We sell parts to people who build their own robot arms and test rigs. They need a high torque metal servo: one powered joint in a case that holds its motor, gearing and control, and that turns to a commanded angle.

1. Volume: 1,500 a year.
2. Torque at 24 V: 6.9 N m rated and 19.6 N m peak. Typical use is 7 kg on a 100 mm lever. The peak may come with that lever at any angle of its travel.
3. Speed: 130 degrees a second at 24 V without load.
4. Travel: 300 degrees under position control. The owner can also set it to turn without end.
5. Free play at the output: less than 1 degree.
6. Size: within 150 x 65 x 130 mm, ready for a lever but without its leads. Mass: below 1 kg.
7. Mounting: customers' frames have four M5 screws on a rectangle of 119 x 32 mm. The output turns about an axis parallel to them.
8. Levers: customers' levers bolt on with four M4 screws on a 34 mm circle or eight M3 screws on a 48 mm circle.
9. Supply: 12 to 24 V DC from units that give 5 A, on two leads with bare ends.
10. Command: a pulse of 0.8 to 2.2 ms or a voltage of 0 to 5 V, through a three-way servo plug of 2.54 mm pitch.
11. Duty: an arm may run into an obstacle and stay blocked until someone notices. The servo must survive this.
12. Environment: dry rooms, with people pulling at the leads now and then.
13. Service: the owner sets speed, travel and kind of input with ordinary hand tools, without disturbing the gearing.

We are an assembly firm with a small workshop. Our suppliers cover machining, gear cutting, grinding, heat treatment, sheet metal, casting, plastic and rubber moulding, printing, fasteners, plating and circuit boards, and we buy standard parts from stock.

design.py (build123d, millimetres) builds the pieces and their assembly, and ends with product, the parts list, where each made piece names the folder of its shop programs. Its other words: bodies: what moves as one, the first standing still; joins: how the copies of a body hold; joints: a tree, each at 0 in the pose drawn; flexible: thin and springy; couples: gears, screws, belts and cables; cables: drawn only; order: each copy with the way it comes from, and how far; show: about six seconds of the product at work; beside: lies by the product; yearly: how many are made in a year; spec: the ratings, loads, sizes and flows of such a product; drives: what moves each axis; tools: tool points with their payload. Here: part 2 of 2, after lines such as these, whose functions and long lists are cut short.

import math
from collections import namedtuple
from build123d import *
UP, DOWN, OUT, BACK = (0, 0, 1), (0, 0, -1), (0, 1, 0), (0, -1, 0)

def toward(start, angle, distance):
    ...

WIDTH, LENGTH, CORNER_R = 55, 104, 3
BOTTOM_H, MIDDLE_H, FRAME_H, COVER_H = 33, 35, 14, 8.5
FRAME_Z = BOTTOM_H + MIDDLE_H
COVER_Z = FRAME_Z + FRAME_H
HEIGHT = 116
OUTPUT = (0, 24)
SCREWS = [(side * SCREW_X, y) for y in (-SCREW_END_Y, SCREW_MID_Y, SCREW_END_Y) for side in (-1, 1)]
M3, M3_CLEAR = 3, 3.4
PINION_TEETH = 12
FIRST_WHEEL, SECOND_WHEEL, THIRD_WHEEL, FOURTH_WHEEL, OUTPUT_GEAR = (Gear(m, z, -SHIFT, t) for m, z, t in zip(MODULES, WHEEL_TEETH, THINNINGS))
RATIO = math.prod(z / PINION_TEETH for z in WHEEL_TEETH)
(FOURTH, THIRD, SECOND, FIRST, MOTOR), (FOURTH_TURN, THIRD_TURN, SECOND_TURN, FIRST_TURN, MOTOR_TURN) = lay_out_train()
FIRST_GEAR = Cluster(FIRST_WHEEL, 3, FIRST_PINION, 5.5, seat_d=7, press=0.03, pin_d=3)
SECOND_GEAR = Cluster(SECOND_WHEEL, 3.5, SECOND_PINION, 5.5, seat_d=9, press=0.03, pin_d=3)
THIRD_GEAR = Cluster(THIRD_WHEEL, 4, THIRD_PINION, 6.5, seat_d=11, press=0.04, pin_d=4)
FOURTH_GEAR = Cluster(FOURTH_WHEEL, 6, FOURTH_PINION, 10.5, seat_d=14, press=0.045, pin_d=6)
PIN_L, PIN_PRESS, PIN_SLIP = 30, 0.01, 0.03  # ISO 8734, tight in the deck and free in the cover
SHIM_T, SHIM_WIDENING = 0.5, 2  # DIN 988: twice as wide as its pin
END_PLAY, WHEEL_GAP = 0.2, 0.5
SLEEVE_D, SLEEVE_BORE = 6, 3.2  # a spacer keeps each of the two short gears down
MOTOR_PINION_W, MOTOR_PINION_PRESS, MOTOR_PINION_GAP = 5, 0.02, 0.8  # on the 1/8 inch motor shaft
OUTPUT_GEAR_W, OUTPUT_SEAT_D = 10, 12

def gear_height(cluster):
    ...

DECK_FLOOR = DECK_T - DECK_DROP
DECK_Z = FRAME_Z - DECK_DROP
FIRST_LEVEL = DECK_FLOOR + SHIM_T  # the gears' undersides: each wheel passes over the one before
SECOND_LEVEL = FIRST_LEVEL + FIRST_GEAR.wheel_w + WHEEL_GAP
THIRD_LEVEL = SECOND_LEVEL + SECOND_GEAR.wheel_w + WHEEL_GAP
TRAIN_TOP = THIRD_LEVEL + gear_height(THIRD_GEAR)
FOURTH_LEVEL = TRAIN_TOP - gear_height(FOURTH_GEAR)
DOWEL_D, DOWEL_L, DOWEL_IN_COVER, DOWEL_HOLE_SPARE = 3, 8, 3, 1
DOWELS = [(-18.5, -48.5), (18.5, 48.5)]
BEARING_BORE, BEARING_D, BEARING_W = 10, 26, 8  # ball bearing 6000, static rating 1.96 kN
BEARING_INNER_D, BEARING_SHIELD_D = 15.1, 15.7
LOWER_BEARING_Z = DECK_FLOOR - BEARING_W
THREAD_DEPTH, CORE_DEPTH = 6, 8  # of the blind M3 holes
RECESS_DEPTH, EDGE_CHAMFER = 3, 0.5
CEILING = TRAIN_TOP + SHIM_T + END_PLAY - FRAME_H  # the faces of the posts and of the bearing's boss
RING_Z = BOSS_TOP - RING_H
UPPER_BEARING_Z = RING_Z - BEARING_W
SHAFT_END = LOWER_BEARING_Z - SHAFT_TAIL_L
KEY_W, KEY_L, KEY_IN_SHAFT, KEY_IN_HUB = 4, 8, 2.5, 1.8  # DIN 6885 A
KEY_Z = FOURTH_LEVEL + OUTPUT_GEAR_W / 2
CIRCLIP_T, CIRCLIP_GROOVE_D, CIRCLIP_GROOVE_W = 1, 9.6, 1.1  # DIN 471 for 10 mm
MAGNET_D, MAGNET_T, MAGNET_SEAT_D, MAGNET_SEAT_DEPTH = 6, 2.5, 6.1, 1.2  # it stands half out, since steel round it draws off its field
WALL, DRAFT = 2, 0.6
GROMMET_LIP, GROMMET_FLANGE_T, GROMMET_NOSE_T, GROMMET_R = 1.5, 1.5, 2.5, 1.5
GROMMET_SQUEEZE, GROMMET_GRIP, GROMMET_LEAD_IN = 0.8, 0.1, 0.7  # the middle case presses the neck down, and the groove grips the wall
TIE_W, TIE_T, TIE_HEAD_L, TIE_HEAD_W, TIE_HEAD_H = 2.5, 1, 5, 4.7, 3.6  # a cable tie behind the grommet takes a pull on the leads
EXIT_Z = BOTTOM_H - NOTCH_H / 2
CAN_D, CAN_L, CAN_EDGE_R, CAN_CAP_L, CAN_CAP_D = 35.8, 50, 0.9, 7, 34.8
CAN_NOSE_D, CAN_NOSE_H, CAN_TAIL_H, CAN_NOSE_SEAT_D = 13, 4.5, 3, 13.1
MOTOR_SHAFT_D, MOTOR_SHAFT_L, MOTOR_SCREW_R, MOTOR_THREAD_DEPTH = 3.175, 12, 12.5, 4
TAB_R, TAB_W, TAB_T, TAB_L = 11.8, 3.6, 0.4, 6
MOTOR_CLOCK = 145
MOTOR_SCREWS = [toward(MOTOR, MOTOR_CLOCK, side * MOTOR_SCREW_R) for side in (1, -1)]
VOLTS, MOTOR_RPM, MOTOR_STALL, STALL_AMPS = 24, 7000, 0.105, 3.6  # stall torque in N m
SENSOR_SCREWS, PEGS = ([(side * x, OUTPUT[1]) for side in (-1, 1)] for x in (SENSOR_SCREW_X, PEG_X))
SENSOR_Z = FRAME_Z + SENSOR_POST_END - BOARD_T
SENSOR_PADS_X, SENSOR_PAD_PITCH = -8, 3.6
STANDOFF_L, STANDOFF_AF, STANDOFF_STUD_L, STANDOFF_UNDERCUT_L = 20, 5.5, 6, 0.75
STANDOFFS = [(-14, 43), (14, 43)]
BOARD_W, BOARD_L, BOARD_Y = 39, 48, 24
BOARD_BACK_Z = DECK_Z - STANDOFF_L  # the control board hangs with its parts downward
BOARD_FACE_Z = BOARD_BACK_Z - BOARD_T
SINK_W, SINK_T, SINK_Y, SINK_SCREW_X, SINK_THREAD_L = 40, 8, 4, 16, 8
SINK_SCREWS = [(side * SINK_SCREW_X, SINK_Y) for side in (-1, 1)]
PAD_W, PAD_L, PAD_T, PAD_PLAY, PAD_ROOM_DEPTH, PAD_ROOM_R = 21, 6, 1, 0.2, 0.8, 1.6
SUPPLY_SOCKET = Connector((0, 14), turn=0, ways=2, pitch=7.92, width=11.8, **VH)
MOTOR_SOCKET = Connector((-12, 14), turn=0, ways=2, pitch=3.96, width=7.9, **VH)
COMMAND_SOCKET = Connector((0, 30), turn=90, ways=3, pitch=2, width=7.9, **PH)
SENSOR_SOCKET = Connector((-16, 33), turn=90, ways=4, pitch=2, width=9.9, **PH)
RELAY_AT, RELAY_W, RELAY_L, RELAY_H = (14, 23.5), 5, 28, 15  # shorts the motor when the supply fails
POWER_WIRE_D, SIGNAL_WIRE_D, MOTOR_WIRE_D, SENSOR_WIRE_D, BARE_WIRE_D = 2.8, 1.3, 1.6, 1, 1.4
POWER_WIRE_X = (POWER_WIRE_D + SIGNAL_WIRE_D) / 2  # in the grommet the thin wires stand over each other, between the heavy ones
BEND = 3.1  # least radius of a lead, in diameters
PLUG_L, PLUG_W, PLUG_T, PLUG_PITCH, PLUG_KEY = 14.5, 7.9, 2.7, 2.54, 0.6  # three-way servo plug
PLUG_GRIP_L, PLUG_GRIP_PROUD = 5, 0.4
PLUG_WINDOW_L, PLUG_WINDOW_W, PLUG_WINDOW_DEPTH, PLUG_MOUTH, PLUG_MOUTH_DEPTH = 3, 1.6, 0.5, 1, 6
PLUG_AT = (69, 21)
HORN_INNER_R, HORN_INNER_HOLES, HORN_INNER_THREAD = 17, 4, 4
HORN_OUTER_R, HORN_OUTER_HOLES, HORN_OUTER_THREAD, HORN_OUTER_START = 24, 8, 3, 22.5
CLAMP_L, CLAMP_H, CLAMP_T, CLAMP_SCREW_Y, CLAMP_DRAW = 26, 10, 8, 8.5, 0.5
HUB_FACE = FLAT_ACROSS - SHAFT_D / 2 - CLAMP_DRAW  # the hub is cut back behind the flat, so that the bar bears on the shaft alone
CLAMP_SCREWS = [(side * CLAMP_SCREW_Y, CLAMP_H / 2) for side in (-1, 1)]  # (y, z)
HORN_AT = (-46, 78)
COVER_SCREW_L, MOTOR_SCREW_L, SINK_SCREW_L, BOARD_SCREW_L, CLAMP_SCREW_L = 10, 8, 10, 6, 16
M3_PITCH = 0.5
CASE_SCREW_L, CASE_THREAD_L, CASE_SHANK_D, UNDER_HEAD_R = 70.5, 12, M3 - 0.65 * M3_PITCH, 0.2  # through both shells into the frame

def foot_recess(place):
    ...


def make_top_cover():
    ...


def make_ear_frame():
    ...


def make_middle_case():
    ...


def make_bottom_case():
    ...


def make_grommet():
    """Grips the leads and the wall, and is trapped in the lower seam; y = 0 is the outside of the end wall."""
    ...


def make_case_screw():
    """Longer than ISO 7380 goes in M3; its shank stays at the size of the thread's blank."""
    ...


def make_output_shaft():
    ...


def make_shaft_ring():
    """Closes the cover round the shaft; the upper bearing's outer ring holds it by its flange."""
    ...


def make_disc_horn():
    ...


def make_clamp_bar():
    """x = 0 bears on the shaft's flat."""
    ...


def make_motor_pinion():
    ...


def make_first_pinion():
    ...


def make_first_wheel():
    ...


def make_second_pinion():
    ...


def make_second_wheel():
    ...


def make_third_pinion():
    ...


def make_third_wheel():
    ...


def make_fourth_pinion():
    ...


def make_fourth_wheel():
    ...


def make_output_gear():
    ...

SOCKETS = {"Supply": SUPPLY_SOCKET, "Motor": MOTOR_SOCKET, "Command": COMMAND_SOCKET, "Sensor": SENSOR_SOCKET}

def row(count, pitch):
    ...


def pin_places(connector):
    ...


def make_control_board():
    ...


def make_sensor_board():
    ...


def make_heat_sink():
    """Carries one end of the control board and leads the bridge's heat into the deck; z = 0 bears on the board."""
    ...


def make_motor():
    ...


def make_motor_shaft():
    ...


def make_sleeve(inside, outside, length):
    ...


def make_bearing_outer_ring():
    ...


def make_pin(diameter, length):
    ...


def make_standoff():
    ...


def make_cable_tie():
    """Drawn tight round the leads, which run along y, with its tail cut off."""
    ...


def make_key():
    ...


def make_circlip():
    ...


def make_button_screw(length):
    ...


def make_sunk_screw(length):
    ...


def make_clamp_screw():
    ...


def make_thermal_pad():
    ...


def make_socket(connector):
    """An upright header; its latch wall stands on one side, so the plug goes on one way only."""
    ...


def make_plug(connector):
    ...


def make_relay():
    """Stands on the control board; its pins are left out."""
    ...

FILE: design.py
def make_signal_plug():
    """Stands on its edge; the wires enter at y = 0."""
    ways = [PLUG_W / 2 + k * PLUG_PITCH for k in (-1, 0, 1)]
    with BuildPart() as plug:
        Box(PLUG_T, PLUG_L, PLUG_W, align=(Align.CENTER, Align.MAX, Align.MIN))
        chamfer(plug.edges().filter_by(Axis.Y).group_by(Axis.X)[-1], PLUG_KEY)
        # the grip at the wires' end is thicker
        Box(PLUG_T + 2 * PLUG_GRIP_PROUD, PLUG_GRIP_L, PLUG_W, align=(Align.CENTER, Align.MAX, Align.MIN))
        with Locations(*[(-PLUG_T / 2, -PLUG_L / 2, z) for z in ways]):
            Box(2 * PLUG_WINDOW_DEPTH, PLUG_WINDOW_L, PLUG_WINDOW_W, mode=Mode.SUBTRACT)
        with Locations(*[(0, -PLUG_L, z) for z in ways]):
            Box(PLUG_MOUTH, 2 * PLUG_MOUTH_DEPTH, PLUG_MOUTH, mode=Mode.SUBTRACT)
    return plug.part


# ---------------------------------------------------------------- wiring

def wire(diameter, colour, *stops):
    """A lead through (x, y, z) stops; a stop with a fourth item leaves in that direction, the others follow their neighbours."""
    points = [Vector(stop[:3]) for stop in stops]
    through = []
    for k, stop in enumerate(stops):
        before, after = points[k] - points[max(k - 1, 0)], points[min(k + 1, len(stops) - 1)] - points[k]
        way = Vector(stop[3]) if len(stop) > 3 else sum((leg.normalized() for leg in (before, after) if leg.length), Vector())
        through.append(["case", list(points[k]), list(way.normalized())])
    return {"d": diameter, "finish": colour, "through": through}


FLANGE_Y = LENGTH / 2 - WALL + GROMMET_GRIP - GROMMET_FLANGE_T  # the grommet's inner face


def through_grommet(x, z):
    return (x, FLANGE_Y - TIE_W, z, OUT), (x, LENGTH / 2 + GROMMET_NOSE_T, z, OUT)


def off_plug(connector, way):
    """Where a wire leaves its plug on the control board."""
    return (*pin_places(connector)[way], BOARD_FACE_Z - connector.mated_h)


RED_RUN = [(-2, 68, 27.5), (7.5, 77.5, 25), (26.5, 82.5, 21), (50.5, 78, 14.5), (70.5, 56, 7), (77, 27.5, 2.5), (69, -0.5, 1.5), (57.5, -31.5, 1.5), (53, -44.5, 1.5)]
BLACK_RUN = [(13, 68, 28.5), (31.5, 74, 26), (54, 74.5, 19), (70.5, 58.5, 11), (80.5, 28, 4.5), (72.5, -1, 1.5), (62.5, -29, 1.5), (58.5, -44, 1.5), (48, -61, 1.5)]
SIGNAL_RUN = [(7, 74, 22.5), (12, 88, 18.5), (23.5, 99, 13), (34.5, 97, 10), (51.5, 78.5, 6), (64.5, 48, 4.5), (69, 34, 4)]
STRIPPED_L = 3.5


def supply_lead(side, colour, run):
    """Down from its plug, and in a loop up to the grommet."""
    (x, y, z), bend, exit_x = off_plug(SUPPLY_SOCKET, side > 0), BEND * POWER_WIRE_D, side * POWER_WIRE_X
    end, way = Vector(run[-1]), (Vector(run[-1]) - Vector(run[-2])).normalized()
    loop = [(x, y, z, DOWN), (x, y + bend, z - bend, OUT), (x, y + 2 * bend, z, UP), ((x + exit_x) / 2, y + 3 * bend, EXIT_Z, (-side * 0.15, 1, 0))]
    return [wire(POWER_WIRE_D, colour, *loop, *through_grommet(exit_x, EXIT_Z), *run), wire(BARE_WIRE_D, "tin", tuple(end), tuple(end + way * STRIPPED_L))]


def signal_lead(way, colour):
    """The three wires loop inside each other from their plug, and stand over each other from the grommet on."""
    (x, y, z), bend = off_plug(COMMAND_SOCKET, way + 1), (BEND + 1) * SIGNAL_WIRE_D
    lowest = (x, COMMAND_SOCKET.place[1] + COMMAND_SOCKET.pitch + BEND * SIGNAL_WIRE_D, z - bend + way * SIGNAL_WIRE_D, OUT)
    return wire(SIGNAL_WIRE_D, colour, (x, y, z, DOWN), lowest, *through_grommet(x, EXIT_Z + way * SIGNAL_WIRE_D),
                *[(x, y, z + way * SIGNAL_WIRE_D) for x, y, z in SIGNAL_RUN], (*PLUG_AT, PLUG_W / 2 + way * PLUG_PITCH, BACK))


def motor_lead(side, colour):
    level = DECK_Z - CAN_L - TAB_L / 2
    tab = toward(toward(MOTOR, MOTOR_CLOCK, -side * TAB_R), MOTOR_CLOCK - 90, TAB_W / 2)
    x, y, z = off_plug(MOTOR_SOCKET, side > 0)
    return wire(MOTOR_WIRE_D, colour, (*tab, level, (*toward((0, 0), MOTOR_CLOCK - 90, 1), 0)), (tab[0] + 3, 0, level, OUT), (x, y, z, UP))


def sensor_lead(way, colour):
    """From under the sensor board, round the control board's edge, and up into its plug."""
    (x, y, z), pad_y = off_plug(SENSOR_SOCKET, way), OUTPUT[1] + row(SENSOR_SOCKET.ways, SENSOR_PAD_PITCH)[way]
    bend = BEND * SENSOR_WIRE_D
    beside, level = x - 2 * bend, (SENSOR_Z + BOARD_BACK_Z) / 2
    return wire(SENSOR_WIRE_D, colour, (SENSOR_PADS_X, pad_y, SENSOR_Z, DOWN), (x + 1, (pad_y + 3 * y) / 4, level, (-1, 0.7, 0)),
                (beside, y, BOARD_FACE_Z, DOWN), (beside, y, z, DOWN), (x - bend, y, z - bend, (1, 0, 0)), (x, y, z, UP))


def at(place, z, turn=0, flipped=False):
    return Location((*place, z), (0, 180, 0) if flipped else (0, 0, 0)) * Rotation(0, 0, turn)


FLOOR_Z, TRAIN_Z, CEILING_Z = FRAME_Z + DECK_FLOOR, FRAME_Z + TRAIN_TOP, COVER_Z + CEILING
FIRST_Z, SECOND_Z, THIRD_Z, FOURTH_Z = (FRAME_Z + level for level in (FIRST_LEVEL, SECOND_LEVEL, THIRD_LEVEL, FOURTH_LEVEL))
FIRST_TOP, SECOND_TOP = FIRST_Z + gear_height(FIRST_GEAR), SECOND_Z + gear_height(SECOND_GEAR)
FIRST_SLEEVE_L, SECOND_SLEEVE_L = (TRAIN_Z + SHIM_T - top for top in (FIRST_TOP, SECOND_TOP))


def make_shim(cluster):
    return make_sleeve(cluster.pin_d, SHIM_WIDENING * cluster.pin_d, SHIM_T)


def on_socket(connector):
    return at(connector.place, BOARD_FACE_Z, connector.turn, flipped=True)


if __name__ == "__main__":
    dowel, small_pin, small_shim = make_pin(DOWEL_D, DOWEL_L), make_pin(FIRST_GEAR.pin_d, PIN_L), make_shim(FIRST_GEAR)
    third_shim, fourth_shim = make_shim(THIRD_GEAR), make_shim(FOURTH_GEAR)
    inner_ring, outer_ring = make_sleeve(BEARING_BORE, BEARING_INNER_D, BEARING_W), make_bearing_outer_ring()
    cover_screw, board_screw = map(make_button_screw, (COVER_SCREW_L, BOARD_SCREW_L))
    motor_screw, sink_screw = map(make_sunk_screw, (MOTOR_SCREW_L, SINK_SCREW_L))
    case_screw, clamp_screw, standoff = make_case_screw(), make_clamp_screw(), make_standoff()
    assembly = Compound(children=[
        Location((0, 0, FRAME_Z)) * make_ear_frame(),  # Ear frame-1
        Location((0, 0, COVER_Z)) * make_top_cover(),  # Top cover-1
        Location((0, 0, BOTTOM_H)) * make_middle_case(),  # Middle case-1
        Location((0, 0, 0)) * make_bottom_case(),  # Bottom case-1
        Location((0, LENGTH / 2, EXIT_Z)) * make_grommet(),  # Grommet-1
        Location((0, FLANGE_Y, EXIT_Z)) * make_cable_tie(),  # Cable tie-1
        *[at(place, COVER_Z + COVER_H - RECESS_DEPTH) * cover_screw for place in SCREWS],  # Cover screw
        *[at(place, foot_recess(place), flipped=True) * case_screw for place in SCREWS],  # Case screw
        *[at(place, COVER_Z + DOWEL_IN_COVER - DOWEL_L) * dowel for place in DOWELS],  # Dowel
        at(OUTPUT, FRAME_Z) * make_output_shaft(),  # Output shaft-1
        at(OUTPUT, FOURTH_Z) * make_output_gear(),  # Output gear-1
        Location((OUTPUT[0] + OUTPUT_SEAT_D / 2 - KEY_IN_SHAFT, OUTPUT[1], FRAME_Z + KEY_Z), (0, 90, 0)) * make_key(),  # Key-1
        at(OUTPUT, FRAME_Z + LOWER_BEARING_Z - CIRCLIP_T) * make_circlip(),  # Circlip-1
        at(OUTPUT, FRAME_Z + SHAFT_END + MAGNET_SEAT_DEPTH - MAGNET_T) * make_pin(MAGNET_D, MAGNET_T),  # Magnet-1
        *[at(OUTPUT, z) * inner_ring for z in (FRAME_Z + LOWER_BEARING_Z, COVER_Z + UPPER_BEARING_Z)],  # Bearing inner ring
        *[at(OUTPUT, z) * outer_ring for z in (FRAME_Z + LOWER_BEARING_Z, COVER_Z + UPPER_BEARING_Z)],  # Bearing outer ring
        at(OUTPUT, COVER_Z + RING_Z) * make_shaft_ring(),  # Shaft ring-1
        at(MOTOR, DECK_Z, MOTOR_CLOCK) * make_motor(),  # Motor-1
        at(MOTOR, DECK_Z) * make_motor_shaft(),  # Motor shaft-1
        at(MOTOR, DECK_Z + CAN_NOSE_H + MOTOR_PINION_GAP, MOTOR_TURN) * make_motor_pinion(),  # Motor pinion-1
        *[at(place, FLOOR_Z) * motor_screw for place in MOTOR_SCREWS],  # Motor screw
        at(FIRST, FIRST_Z, FIRST_TURN) * make_first_wheel(),  # First wheel-1
        at(FIRST, FIRST_TOP, 180 - FIRST_TURN, flipped=True) * make_first_pinion(),  # First pinion-1
        at(SECOND, SECOND_Z, SECOND_TURN) * make_second_wheel(),  # Second wheel-1
        at(SECOND, SECOND_TOP, 180 - SECOND_TURN, flipped=True) * make_second_pinion(),  # Second pinion-1
        at(THIRD, THIRD_Z, THIRD_TURN) * make_third_wheel(),  # Third wheel-1
        at(THIRD, TRAIN_Z, 180 - THIRD_TURN, flipped=True) * make_third_pinion(),  # Third pinion-1
        at(FOURTH, FOURTH_Z, FOURTH_TURN) * make_fourth_pinion(),  # Fourth pinion-1
        at(FOURTH, FOURTH_Z + FOURTH_GEAR.pinion_w, FOURTH_TURN) * make_fourth_wheel(),  # Fourth wheel-1
        *[at(place, DECK_Z) * small_pin for place in (FIRST, SECOND)],  # Small pin
        at(THIRD, DECK_Z) * make_pin(THIRD_GEAR.pin_d, PIN_L),  # Third pin-1
        at(FOURTH, DECK_Z) * make_pin(FOURTH_GEAR.pin_d, PIN_L),  # Fourth pin-1
        *[at(place, z - SHIM_T) * small_shim for place, z in ((FIRST, FIRST_Z), (SECOND, SECOND_Z))],  # Small shim
        *[at(THIRD, z) * third_shim for z in (THIRD_Z - SHIM_T, CEILING_Z - SHIM_T)],  # Third shim
        *[at(FOURTH, z) * fourth_shim for z in (FOURTH_Z - SHIM_T, CEILING_Z - SHIM_T)],  # Fourth shim
        at(FIRST, FIRST_TOP + END_PLAY) * make_sleeve(SLEEVE_BORE, SLEEVE_D, FIRST_SLEEVE_L),  # First spacer-1
        at(SECOND, SECOND_TOP + END_PLAY) * make_sleeve(SLEEVE_BORE, SLEEVE_D, SECOND_SLEEVE_L),  # Second spacer-1
        at(OUTPUT, SENSOR_Z) * make_sensor_board(),  # Sensor board-1
        *[at(place, SENSOR_Z, flipped=True) * board_screw for place in SENSOR_SCREWS],  # Sensor screw
        at((0, SINK_Y), BOARD_BACK_Z) * make_heat_sink(),  # Heat sink-1
        *[at(place, FLOOR_Z) * sink_screw for place in SINK_SCREWS],  # Sink screw
        at((0, SINK_Y), BOARD_BACK_Z) * make_thermal_pad(),  # Thermal pad-1
        *[at(place, DECK_Z, flipped=True) * standoff for place in STANDOFFS],  # Standoff
        at((0, BOARD_Y), BOARD_BACK_Z, flipped=True) * make_control_board(),  # Control board-1
        *[at(place, BOARD_FACE_Z, flipped=True) * board_screw for place in SINK_SCREWS + STANDOFFS],  # Board screw
        on_socket(SUPPLY_SOCKET) * make_socket(SUPPLY_SOCKET),  # Supply socket-1
        on_socket(SUPPLY_SOCKET) * make_plug(SUPPLY_SOCKET),  # Supply plug-1
        on_socket(MOTOR_SOCKET) * make_socket(MOTOR_SOCKET),  # Motor socket-1
        on_socket(MOTOR_SOCKET) * make_plug(MOTOR_SOCKET),  # Motor plug-1
        on_socket(COMMAND_SOCKET) * make_socket(COMMAND_SOCKET),  # Command socket-1
        on_socket(COMMAND_SOCKET) * make_plug(COMMAND_SOCKET),  # Command plug-1
        on_socket(SENSOR_SOCKET) * make_socket(SENSOR_SOCKET),  # Sensor socket-1
        on_socket(SENSOR_SOCKET) * make_plug(SENSOR_SOCKET),  # Sensor plug-1
        at(RELAY_AT, BOARD_FACE_Z, flipped=True) * make_relay(),  # Relay-1
        at(PLUG_AT, 0) * make_signal_plug(),  # Signal plug-1
        at(HORN_AT, 0) * make_disc_horn(),  # Disc horn-1
        at(HORN_AT, 0) * Location((HUB_FACE, 0, 0)) * make_clamp_bar(),  # Clamp bar-1
        *[at(HORN_AT, 0) * Location((HUB_FACE + CLAMP_T, *place), (0, 90, 0)) * clamp_screw for place in CLAMP_SCREWS],  # Clamp screw
    ])


def copies(name, *numbers):
    return [f"{name}-{n}" for n in numbers]


def axle(name, place, travel=None):
    return {"name": name, "type": "hinge", "on": "case", "moves": name, "at": [*place, FRAME_Z], "axis": UP, **({"range": travel} if travel else {})}


def m3_thread(male, start, end):
    return {"male": male, "d": M3, "pitch": M3_PITCH, "from": start, "to": end}


def gear_pin(cluster, grams):
    return {"bought": f"hardened dowel pin {cluster.pin_d} m6 x {PIN_L}, steel, ISO 8734", "material": "hardened steel, 60 HRC", "finish": "ground steel", "grams": grams}


def gear_shim(cluster, grams):
    return {"bought": f"shim ring {cluster.pin_d} x {SHIM_WIDENING * cluster.pin_d} x {SHIM_T}, steel", "material": "steel strip, cold rolled", "finish": "steel", "grams": grams}


def gear_spacer(length, grams):
    return {"bought": f"round spacer M3 x {length:g}, bore {SLEEVE_BORE}, outside {SLEEVE_D}, nylon", "material": "PA6", "finish": "white plastic", "grams": grams}


def jst(name, grams):
    return {"bought": name, "material": "PA66", "finish": "white plastic", "grams": grams}


def compound_gear(stage, wheel_from, travel):
    name = f"{stage.lower()} gear"
    return [{"group": name, "steps": [{"put": [f"{stage} pinion-1"]}, put([f"{stage} wheel-1"], wheel_from, 12)]}, put([f"@{name}"], UP, travel)]


def put(names, way, travel):
    return {"put": names, "from": way, "travel": travel}


MOTOR_NAME = f"brushed DC motor 545, {VOLTS} V, {MOTOR_RPM} rpm, stall {MOTOR_STALL} N m at {STALL_AMPS} A"
STAGES = ("First", "Second", "Third", "Fourth")
PINS = [*copies("Small pin", 1, 2), "Third pin-1", "Fourth pin-1"]
ANODISED, GLOSS_BLACK = "#34333c anodised aluminium", "#1c1c1f plastic"

product = {
    "name": "Robot servo, 200 kg cm",
    "yearly": 1500,
    "pieces": {
        "Ear frame": {"folder": "ear_frame", "material": "aluminium 6061-T6", "finish": ANODISED,
                      "threads": [m3_thread(False, (*place, 0), (*place, FRAME_H)) for place in SCREWS]},
        "Top cover": {"folder": "top_cover", "material": "aluminium 6061-T6", "finish": ANODISED},
        "Middle case": {"folder": "middle_case", "material": "PC-ABS", "finish": GLOSS_BLACK},
        "Bottom case": {"folder": "bottom_case", "material": "PC-ABS", "finish": GLOSS_BLACK},
        "Grommet": {"folder": "grommet", "material": "rubber NBR", "finish": "black rubber"},
        "Case screw": {"folder": "case_screw", "material": "cold-heading steel C10C", "finish": "nickel steel",
                       "threads": [m3_thread(True, (0, 0, -CASE_SCREW_L), (0, 0, CASE_THREAD_L - CASE_SCREW_L))]},
        "Output shaft": {"folder": "output_shaft", "material": "alloy steel 42CrMo4", "finish": "ground steel"},
        "Output gear": {"folder": "output_gear", "material": "case-hardening steel 16MnCr5", "finish": "steel"},
        "Shaft ring": {"folder": "shaft_ring", "material": "aluminium 6061-T6", "finish": "plain aluminium"},
        "Motor pinion": {"folder": "motor_pinion", "material": "alloy steel 42CrMo4", "finish": "steel"},
        "First wheel": {"folder": "first_wheel", "material": "alloy steel 42CrMo4", "finish": "steel"},
        "First pinion": {"folder": "first_pinion", "material": "alloy steel 42CrMo4", "finish": "steel"},
        "Second wheel": {"folder": "second_wheel", "material": "alloy steel 42CrMo4", "finish": "steel"},
        "Second pinion": {"folder": "second_pinion", "material": "alloy steel 42CrMo4", "finish": "steel"},
        "Third wheel": {"folder": "third_wheel", "material": "alloy steel 42CrMo4", "finish": "steel"},
        "Third pinion": {"folder": "third_pinion", "material": "case-hardening steel 16MnCr5", "finish": "steel"},
        "Fourth pinion": {"folder": "fourth_pinion", "material": "case-hardening steel 16MnCr5", "finish": "steel"},
        "Fourth wheel": {"folder": "fourth_wheel", "material": "case-hardening steel 16MnCr5", "finish": "steel"},
        "Control board": {"folder": "control_board", "material": "FR4", "finish": "green"},
        "Sensor board": {"folder": "sensor_board", "material": "FR4", "finish": "green"},
        "Heat sink": {"folder": "heat_sink", "material": "aluminium 6063-T6", "finish": "plain aluminium"},
        "Disc horn": {"folder": "disc_horn", "material": "aluminium 7075-T6", "finish": ANODISED},
        "Clamp bar": {"folder": "clamp_bar", "material": "alloy steel 42CrMo4", "finish": "blackened steel"},
        "Motor": {"bought": MOTOR_NAME, "material": "steel", "finish": "zinc steel", "grams": 158,
                  "threads": [m3_thread(False, (x, 0, 0), (x, 0, -MOTOR_THREAD_DEPTH)) for x in (-MOTOR_SCREW_R, MOTOR_SCREW_R)]},
        "Motor shaft": {"bought": MOTOR_NAME, "material": "steel", "finish": "steel", "grams": 1},
        "Bearing inner ring": {"bought": "BEARING 6000"},  # slides on the shaft; the lower one lies between the collar and the circlip
        "Bearing outer ring": {"bought": "BEARING 6000"},
        "Small pin": gear_pin(FIRST_GEAR, 1.66), "Third pin": gear_pin(THIRD_GEAR, 2.96), "Fourth pin": gear_pin(FOURTH_GEAR, 6.66),
        "Small shim": gear_shim(FIRST_GEAR, 0.08), "Third shim": gear_shim(THIRD_GEAR, 0.15), "Fourth shim": gear_shim(FOURTH_GEAR, 0.33),
        "First spacer": gear_spacer(FIRST_SLEEVE_L, 0.23), "Second spacer": gear_spacer(SECOND_SLEEVE_L, 0.14),
        "Dowel": {"bought": f"ISO2338 {DOWEL_D}x{DOWEL_L}"},
        "Key": {"bought": "parallel key DIN6885 A 4 x 4 x 8, steel C45", "material": "steel C45", "finish": "bright steel", "grams": 0.9},
        "Circlip": {"bought": "shaft circlip DIN 471 10 x 1, groove 9.6 x 1.1", "material": "spring steel", "finish": "blackened spring steel", "grams": 0.43, "flexible": True},
        # magnetised across its diameter, and glued in at any angle: the controller stores the zero at the final test, with the shaft's flat in a gauge
        "Magnet": {"bought": "MAGNET 6x2.5"},
        # all screws carry a dry locking patch, and the case screws are drawn up lightly on the plastic; the patch is left out
        "Cover screw": {"bought": f"ISO7380 M3x{COVER_SCREW_L}", "finish": "stainless steel"},
        "Motor screw": {"bought": f"ISO10642 M3x{MOTOR_SCREW_L}"},
        "Sink screw": {"bought": f"ISO10642 M3x{SINK_SCREW_L}"},
        "Sensor screw": {"bought": f"ISO7380 M3x{BOARD_SCREW_L}"},
        "Board screw": {"bought": f"ISO7380 M3x{BOARD_SCREW_L}"},
        "Clamp screw": {"bought": f"ISO4762 M5x{CLAMP_SCREW_L}", "finish": "blackened steel"},
        "Standoff": {"bought": f"male-female hexagon standoff M3 x {STANDOFF_L} + {STANDOFF_STUD_L}, {STANDOFF_AF} across flats, brass", "material": "brass", "finish": "brass", "grams": 4.45,
                     "threads": [m3_thread(True, (0, 0, -STANDOFF_UNDERCUT_L), (0, 0, -STANDOFF_STUD_L)), m3_thread(False, (0, 0, STANDOFF_L), (0, 0, STANDOFF_L - THREAD_DEPTH))]},
        "Thermal pad": {"bought": f"thermal pad {PAD_W} x {PAD_L} x {PAD_T}, 3 W/mK, self-adhesive", "material": "silicone", "finish": "light blue rubber", "grams": 0.4},
        "Cable tie": {"bought": "cable tie 2.5 x 100, nylon, 80 N", "material": "PA66", "finish": "white plastic", "grams": 0.3, "flexible": True},
        "Supply socket": jst("header JST B2P3-VH, 2 of 3 ways, 10 A", 0.7), "Supply plug": jst("crimp plug JST VHR-3N, 3 ways, 10 A", 1),
        "Motor socket": jst("header JST B2P-VH, 2 ways, 10 A", 0.6), "Motor plug": jst("crimp plug JST VHR-2N, 2 ways, 10 A", 0.8),
        "Command socket": jst("header JST B3B-PH-K, 3 ways, 2 A", 0.2), "Command plug": jst("crimp plug JST PHR-3, 3 ways, 2 A", 0.2),
        "Sensor socket": jst("header JST B4B-PH-K, 4 ways, 2 A", 0.25), "Sensor plug": jst("crimp plug JST PHR-4, 4 ways, 2 A", 0.25),
        "Relay": {"bought": f"slim relay {RELAY_L} x {RELAY_W} x {RELAY_H}, changeover, 6 A, coil 12 V", "material": "PA66", "finish": "black plastic", "grams": 6},
        "Signal plug": {"bought": "servo plug JR, 3 ways at 2.54, 3 A", "material": "PA66", "finish": "black plastic", "grams": 0.5},
    },
    "bodies": {
        "case": ["Ear frame-1"],
        "output": ["Output shaft-1", "Output gear-1", "Key-1", "Circlip-1", "Magnet-1", *copies("Bearing inner ring", 1, 2)],
        **{f"{stage.lower()} gear": [f"{stage} pinion-1", f"{stage} wheel-1"] for stage in STAGES},
        "rotor": ["Motor shaft-1", "Motor pinion-1"],
    },
    "joins": [
        *[[pin, "Ear frame-1", "press"] for pin in (*PINS, *copies("Dowel", 1, 2), "Bearing outer ring-1")],
        ["Bearing outer ring-2", "Top cover-1", "press"],
        ["Output gear-1", "Output shaft-1", "press"],
        ["Magnet-1", "Output shaft-1", "glue"],
        *[[f"{stage} wheel-1", f"{stage} pinion-1", "press"] for stage in STAGES],
        ["Motor pinion-1", "Motor shaft-1", "press"],
        ["Thermal pad-1", "Heat sink-1", "glue"],
        *[[f"{name} socket-1", "Control board-1", "solder"] for name in SOCKETS],
        ["Relay-1", "Control board-1", "solder"],
        *[[f"{name} plug-1", f"{name} socket-1", "press"] for name in SOCKETS],
    ],
    # the controller keeps the output within 300 degrees; with its jumper set the shaft turns without end
    "joints": [axle("output", OUTPUT, [-150, 150]), axle("fourth gear", FOURTH), axle("third gear", THIRD), axle("second gear", SECOND), axle("first gear", FIRST), axle("rotor", MOTOR)],
    "couples": [
        {"follows": "fourth gear", "drive": "output", "ratio": -OUTPUT_GEAR.teeth / PINION_TEETH, "between": ["Fourth pinion-1", "Output gear-1"]},
        {"follows": "third gear", "drive": "fourth gear", "ratio": -FOURTH_WHEEL.teeth / PINION_TEETH, "between": ["Third pinion-1", "Fourth wheel-1"]},
        {"follows": "second gear", "drive": "third gear", "ratio": -THIRD_WHEEL.teeth / PINION_TEETH, "between": ["Second pinion-1", "Third wheel-1"]},
        {"follows": "first gear", "drive": "second gear", "ratio": -SECOND_WHEEL.teeth / PINION_TEETH, "between": ["First pinion-1", "Second wheel-1"]},
        {"follows": "rotor", "drive": "first gear", "ratio": -FIRST_WHEEL.teeth / PINION_TEETH, "between": ["Motor pinion-1", "First wheel-1"]},
    ],
    # at 65 % efficiency the motor's stall torque gives 0.105 x 300.8 x 0.65 = 20.5 N m at the shaft
    "drives": [{"joint": "output", "by": ["Motor-1", "Motor shaft-1"], "rated": 6.9, "peak": 19.6, "speed": round(6 * MOTOR_RPM / RATIO), "brake": False}],
    "tools": [{"on": "Output shaft-1", "at": [*OUTPUT, HEIGHT], "payload_kg": 7}],
    # Supply rails
    #   24 V (12 to 24), 3.6 A at most: from the user's supply on the red and black 18 AWG leads, by the 10 A supply plug, a 5 A fuse and a transistor that works as a diode, to the bridge.
    #   5 V: regulator on the control board, for the controller and the sensor. The thin red wire is an output of 50 mA, behind a diode and a resettable fuse.
    # Motor: 40 V bridge driver on the control board, by two 22 AWG leads and the 10 A motor plug. Without the controller's help the board
    #   limits the current to 3.6 A, cuts it back to 1.3 A after 2.5 s of stall, and further as the deck warms; rated torque takes 1.2 A.
    #   If a falling load lifts the rail over 27.5 V, it shorts the motor, whose winding then takes the energy.
    # Relay: joins the motor to the bridge while its coil is live, and otherwise takes it off the bridge and shorts it.
    #   The coil is fed from between the fuse and the diode, limited to 12 V and cut off below 10 V.
    # Angle sensor: Hall chip on the sensor board, read over I2C through the whole turn, by four 28 AWG leads and the sensor plug.
    # Command: the white wire, by the command plug; it takes a pulse of 0.8 to 2.2 ms or, with its jumper set, 0 to 5 V.
    # The servo has no brake, fan or stop button: an emergency stop breaks its supply leads.
    # Trimmers and jumpers are set with the bottom case off.
    "cables": [
        *supply_lead(-1, "#e8283c rubber", RED_RUN),
        *supply_lead(1, "black rubber", BLACK_RUN),
        signal_lead(1, "white plastic"), signal_lead(0, "#e8283c plastic"), signal_lead(-1, "black plastic"),
        motor_lead(-1, "#e8283c plastic"), motor_lead(1, "black plastic"),
        sensor_lead(3, "#e8283c plastic"), sensor_lead(2, "yellow plastic"), sensor_lead(1, "blue plastic"), sensor_lead(0, "black plastic"),
    ],

    "order": [
        {"put": ["Ear frame-1"]},
        put([*PINS, *copies("Dowel", 1, 2)], UP, 35),
        put(["Bearing outer ring-1", "Bearing inner ring-1"], UP, 35),
        {"group": "motor", "steps": [{"put": ["Motor-1", "Motor shaft-1"]}, put(["Motor pinion-1"], UP, 15)]},
        put(["@motor"], DOWN, 20),
        put(copies("Motor screw", 1, 2), UP, 35),
        {"group": "heat sink", "steps": [{"put": ["Heat sink-1"]}, put(["Thermal pad-1"], DOWN, 10)]},
        put(["@heat sink"], DOWN, 60),
        put(copies("Sink screw", 1, 2), UP, 35),
        put([*copies("Small shim", 1, 2), "Third shim-1", "Fourth shim-1"], UP, 30),
        *compound_gear("First", DOWN, 30),
        *compound_gear("Second", DOWN, 30),
        *compound_gear("Third", DOWN, 30),
        {"group": "output", "steps": [{"put": ["Output shaft-1"]}, put(["Key-1"], (1, 0, 0), 10), put(["Output gear-1"], UP, 55)]},
        put(["@output"], UP, 40),
        put(["Circlip-1"], DOWN, 15),
        put(["Magnet-1"], DOWN, 15),
        *compound_gear("Fourth", UP, 55),
        put(["First spacer-1", "Second spacer-1", "Third shim-2", "Fourth shim-2"], UP, 20),
        {"group": "cover", "steps": [{"put": ["Top cover-1"]}, put(["Shaft ring-1"], DOWN, 20), put(["Bearing outer ring-2", "Bearing inner ring-2"], DOWN, 20)]},
        put(["@cover"], UP, 40),
        put(copies("Cover screw", *range(1, 7)), UP, 20),
        put(["Sensor board-1"], DOWN, 50),
        put(copies("Sensor screw", 1, 2), DOWN, 20),
        put(copies("Standoff", 1, 2), DOWN, 35),
        {"group": "control board", "steps": [{"put": ["Control board-1"]}, put([*[f"{name} socket-1" for name in SOCKETS], "Relay-1"], DOWN, 10)]},
        put(["@control board"], DOWN, 45),
        put(copies("Board screw", 1, 2, 3, 4), DOWN, 35),
        put(["Motor plug-1", "Sensor plug-1"], DOWN, 20),
        put(["Middle case-1"], DOWN, 70),
        # the outside leads come as a finished harness, with grommet, tie and plugs; the grommet grips the middle case's rim until the bottom closes on it
        put(["Supply plug-1", "Command plug-1"], DOWN, 20),
        put(["Grommet-1"], DOWN, 15),
        put(["Cable tie-1"], DOWN, 15),
        put(["Bottom case-1"], DOWN, 40),
        put(copies("Case screw", *range(1, 7)), DOWN, 80),
        put(["Signal plug-1"], UP, 15),
        put(["Disc horn-1"], UP, 20),
        put(["Clamp bar-1"], (1, 0, 0), 30),
        put(copies("Clamp screw", 1, 2), (1, 0, 0), 35),
    ],
    "beside": ["Disc horn-1", "Clamp bar-1", *copies("Clamp screw", 1, 2)],  # packed loose, with the bar screwed home; in use the horn turns with the output
    "show": [{"move": {"output": 150}, "seconds": 1.3}, {"move": {"output": -150}, "seconds": 2.5}, {"move": {"output": 60}, "seconds": 1.7}, {"move": {"output": 0}, "seconds": 0.6}],
    "spec": {
        "grams": 772 + 56,
        "volts": VOLTS, "watts": 87,  # at stall
        "mates": [["Disc horn-1", f"PCD {2 * HORN_INNER_R}"], ["Disc horn-1", f"PCD {2 * HORN_OUTER_R}"]],
        "loads": [{"joint": "output", "newton_metres": 19.6}],
        "work": [{"drive": "rotor", "by": "motor", "out": "output", "travel": 300, "newtons": 19600, "rated": 1000 * MOTOR_STALL}],
    },
}
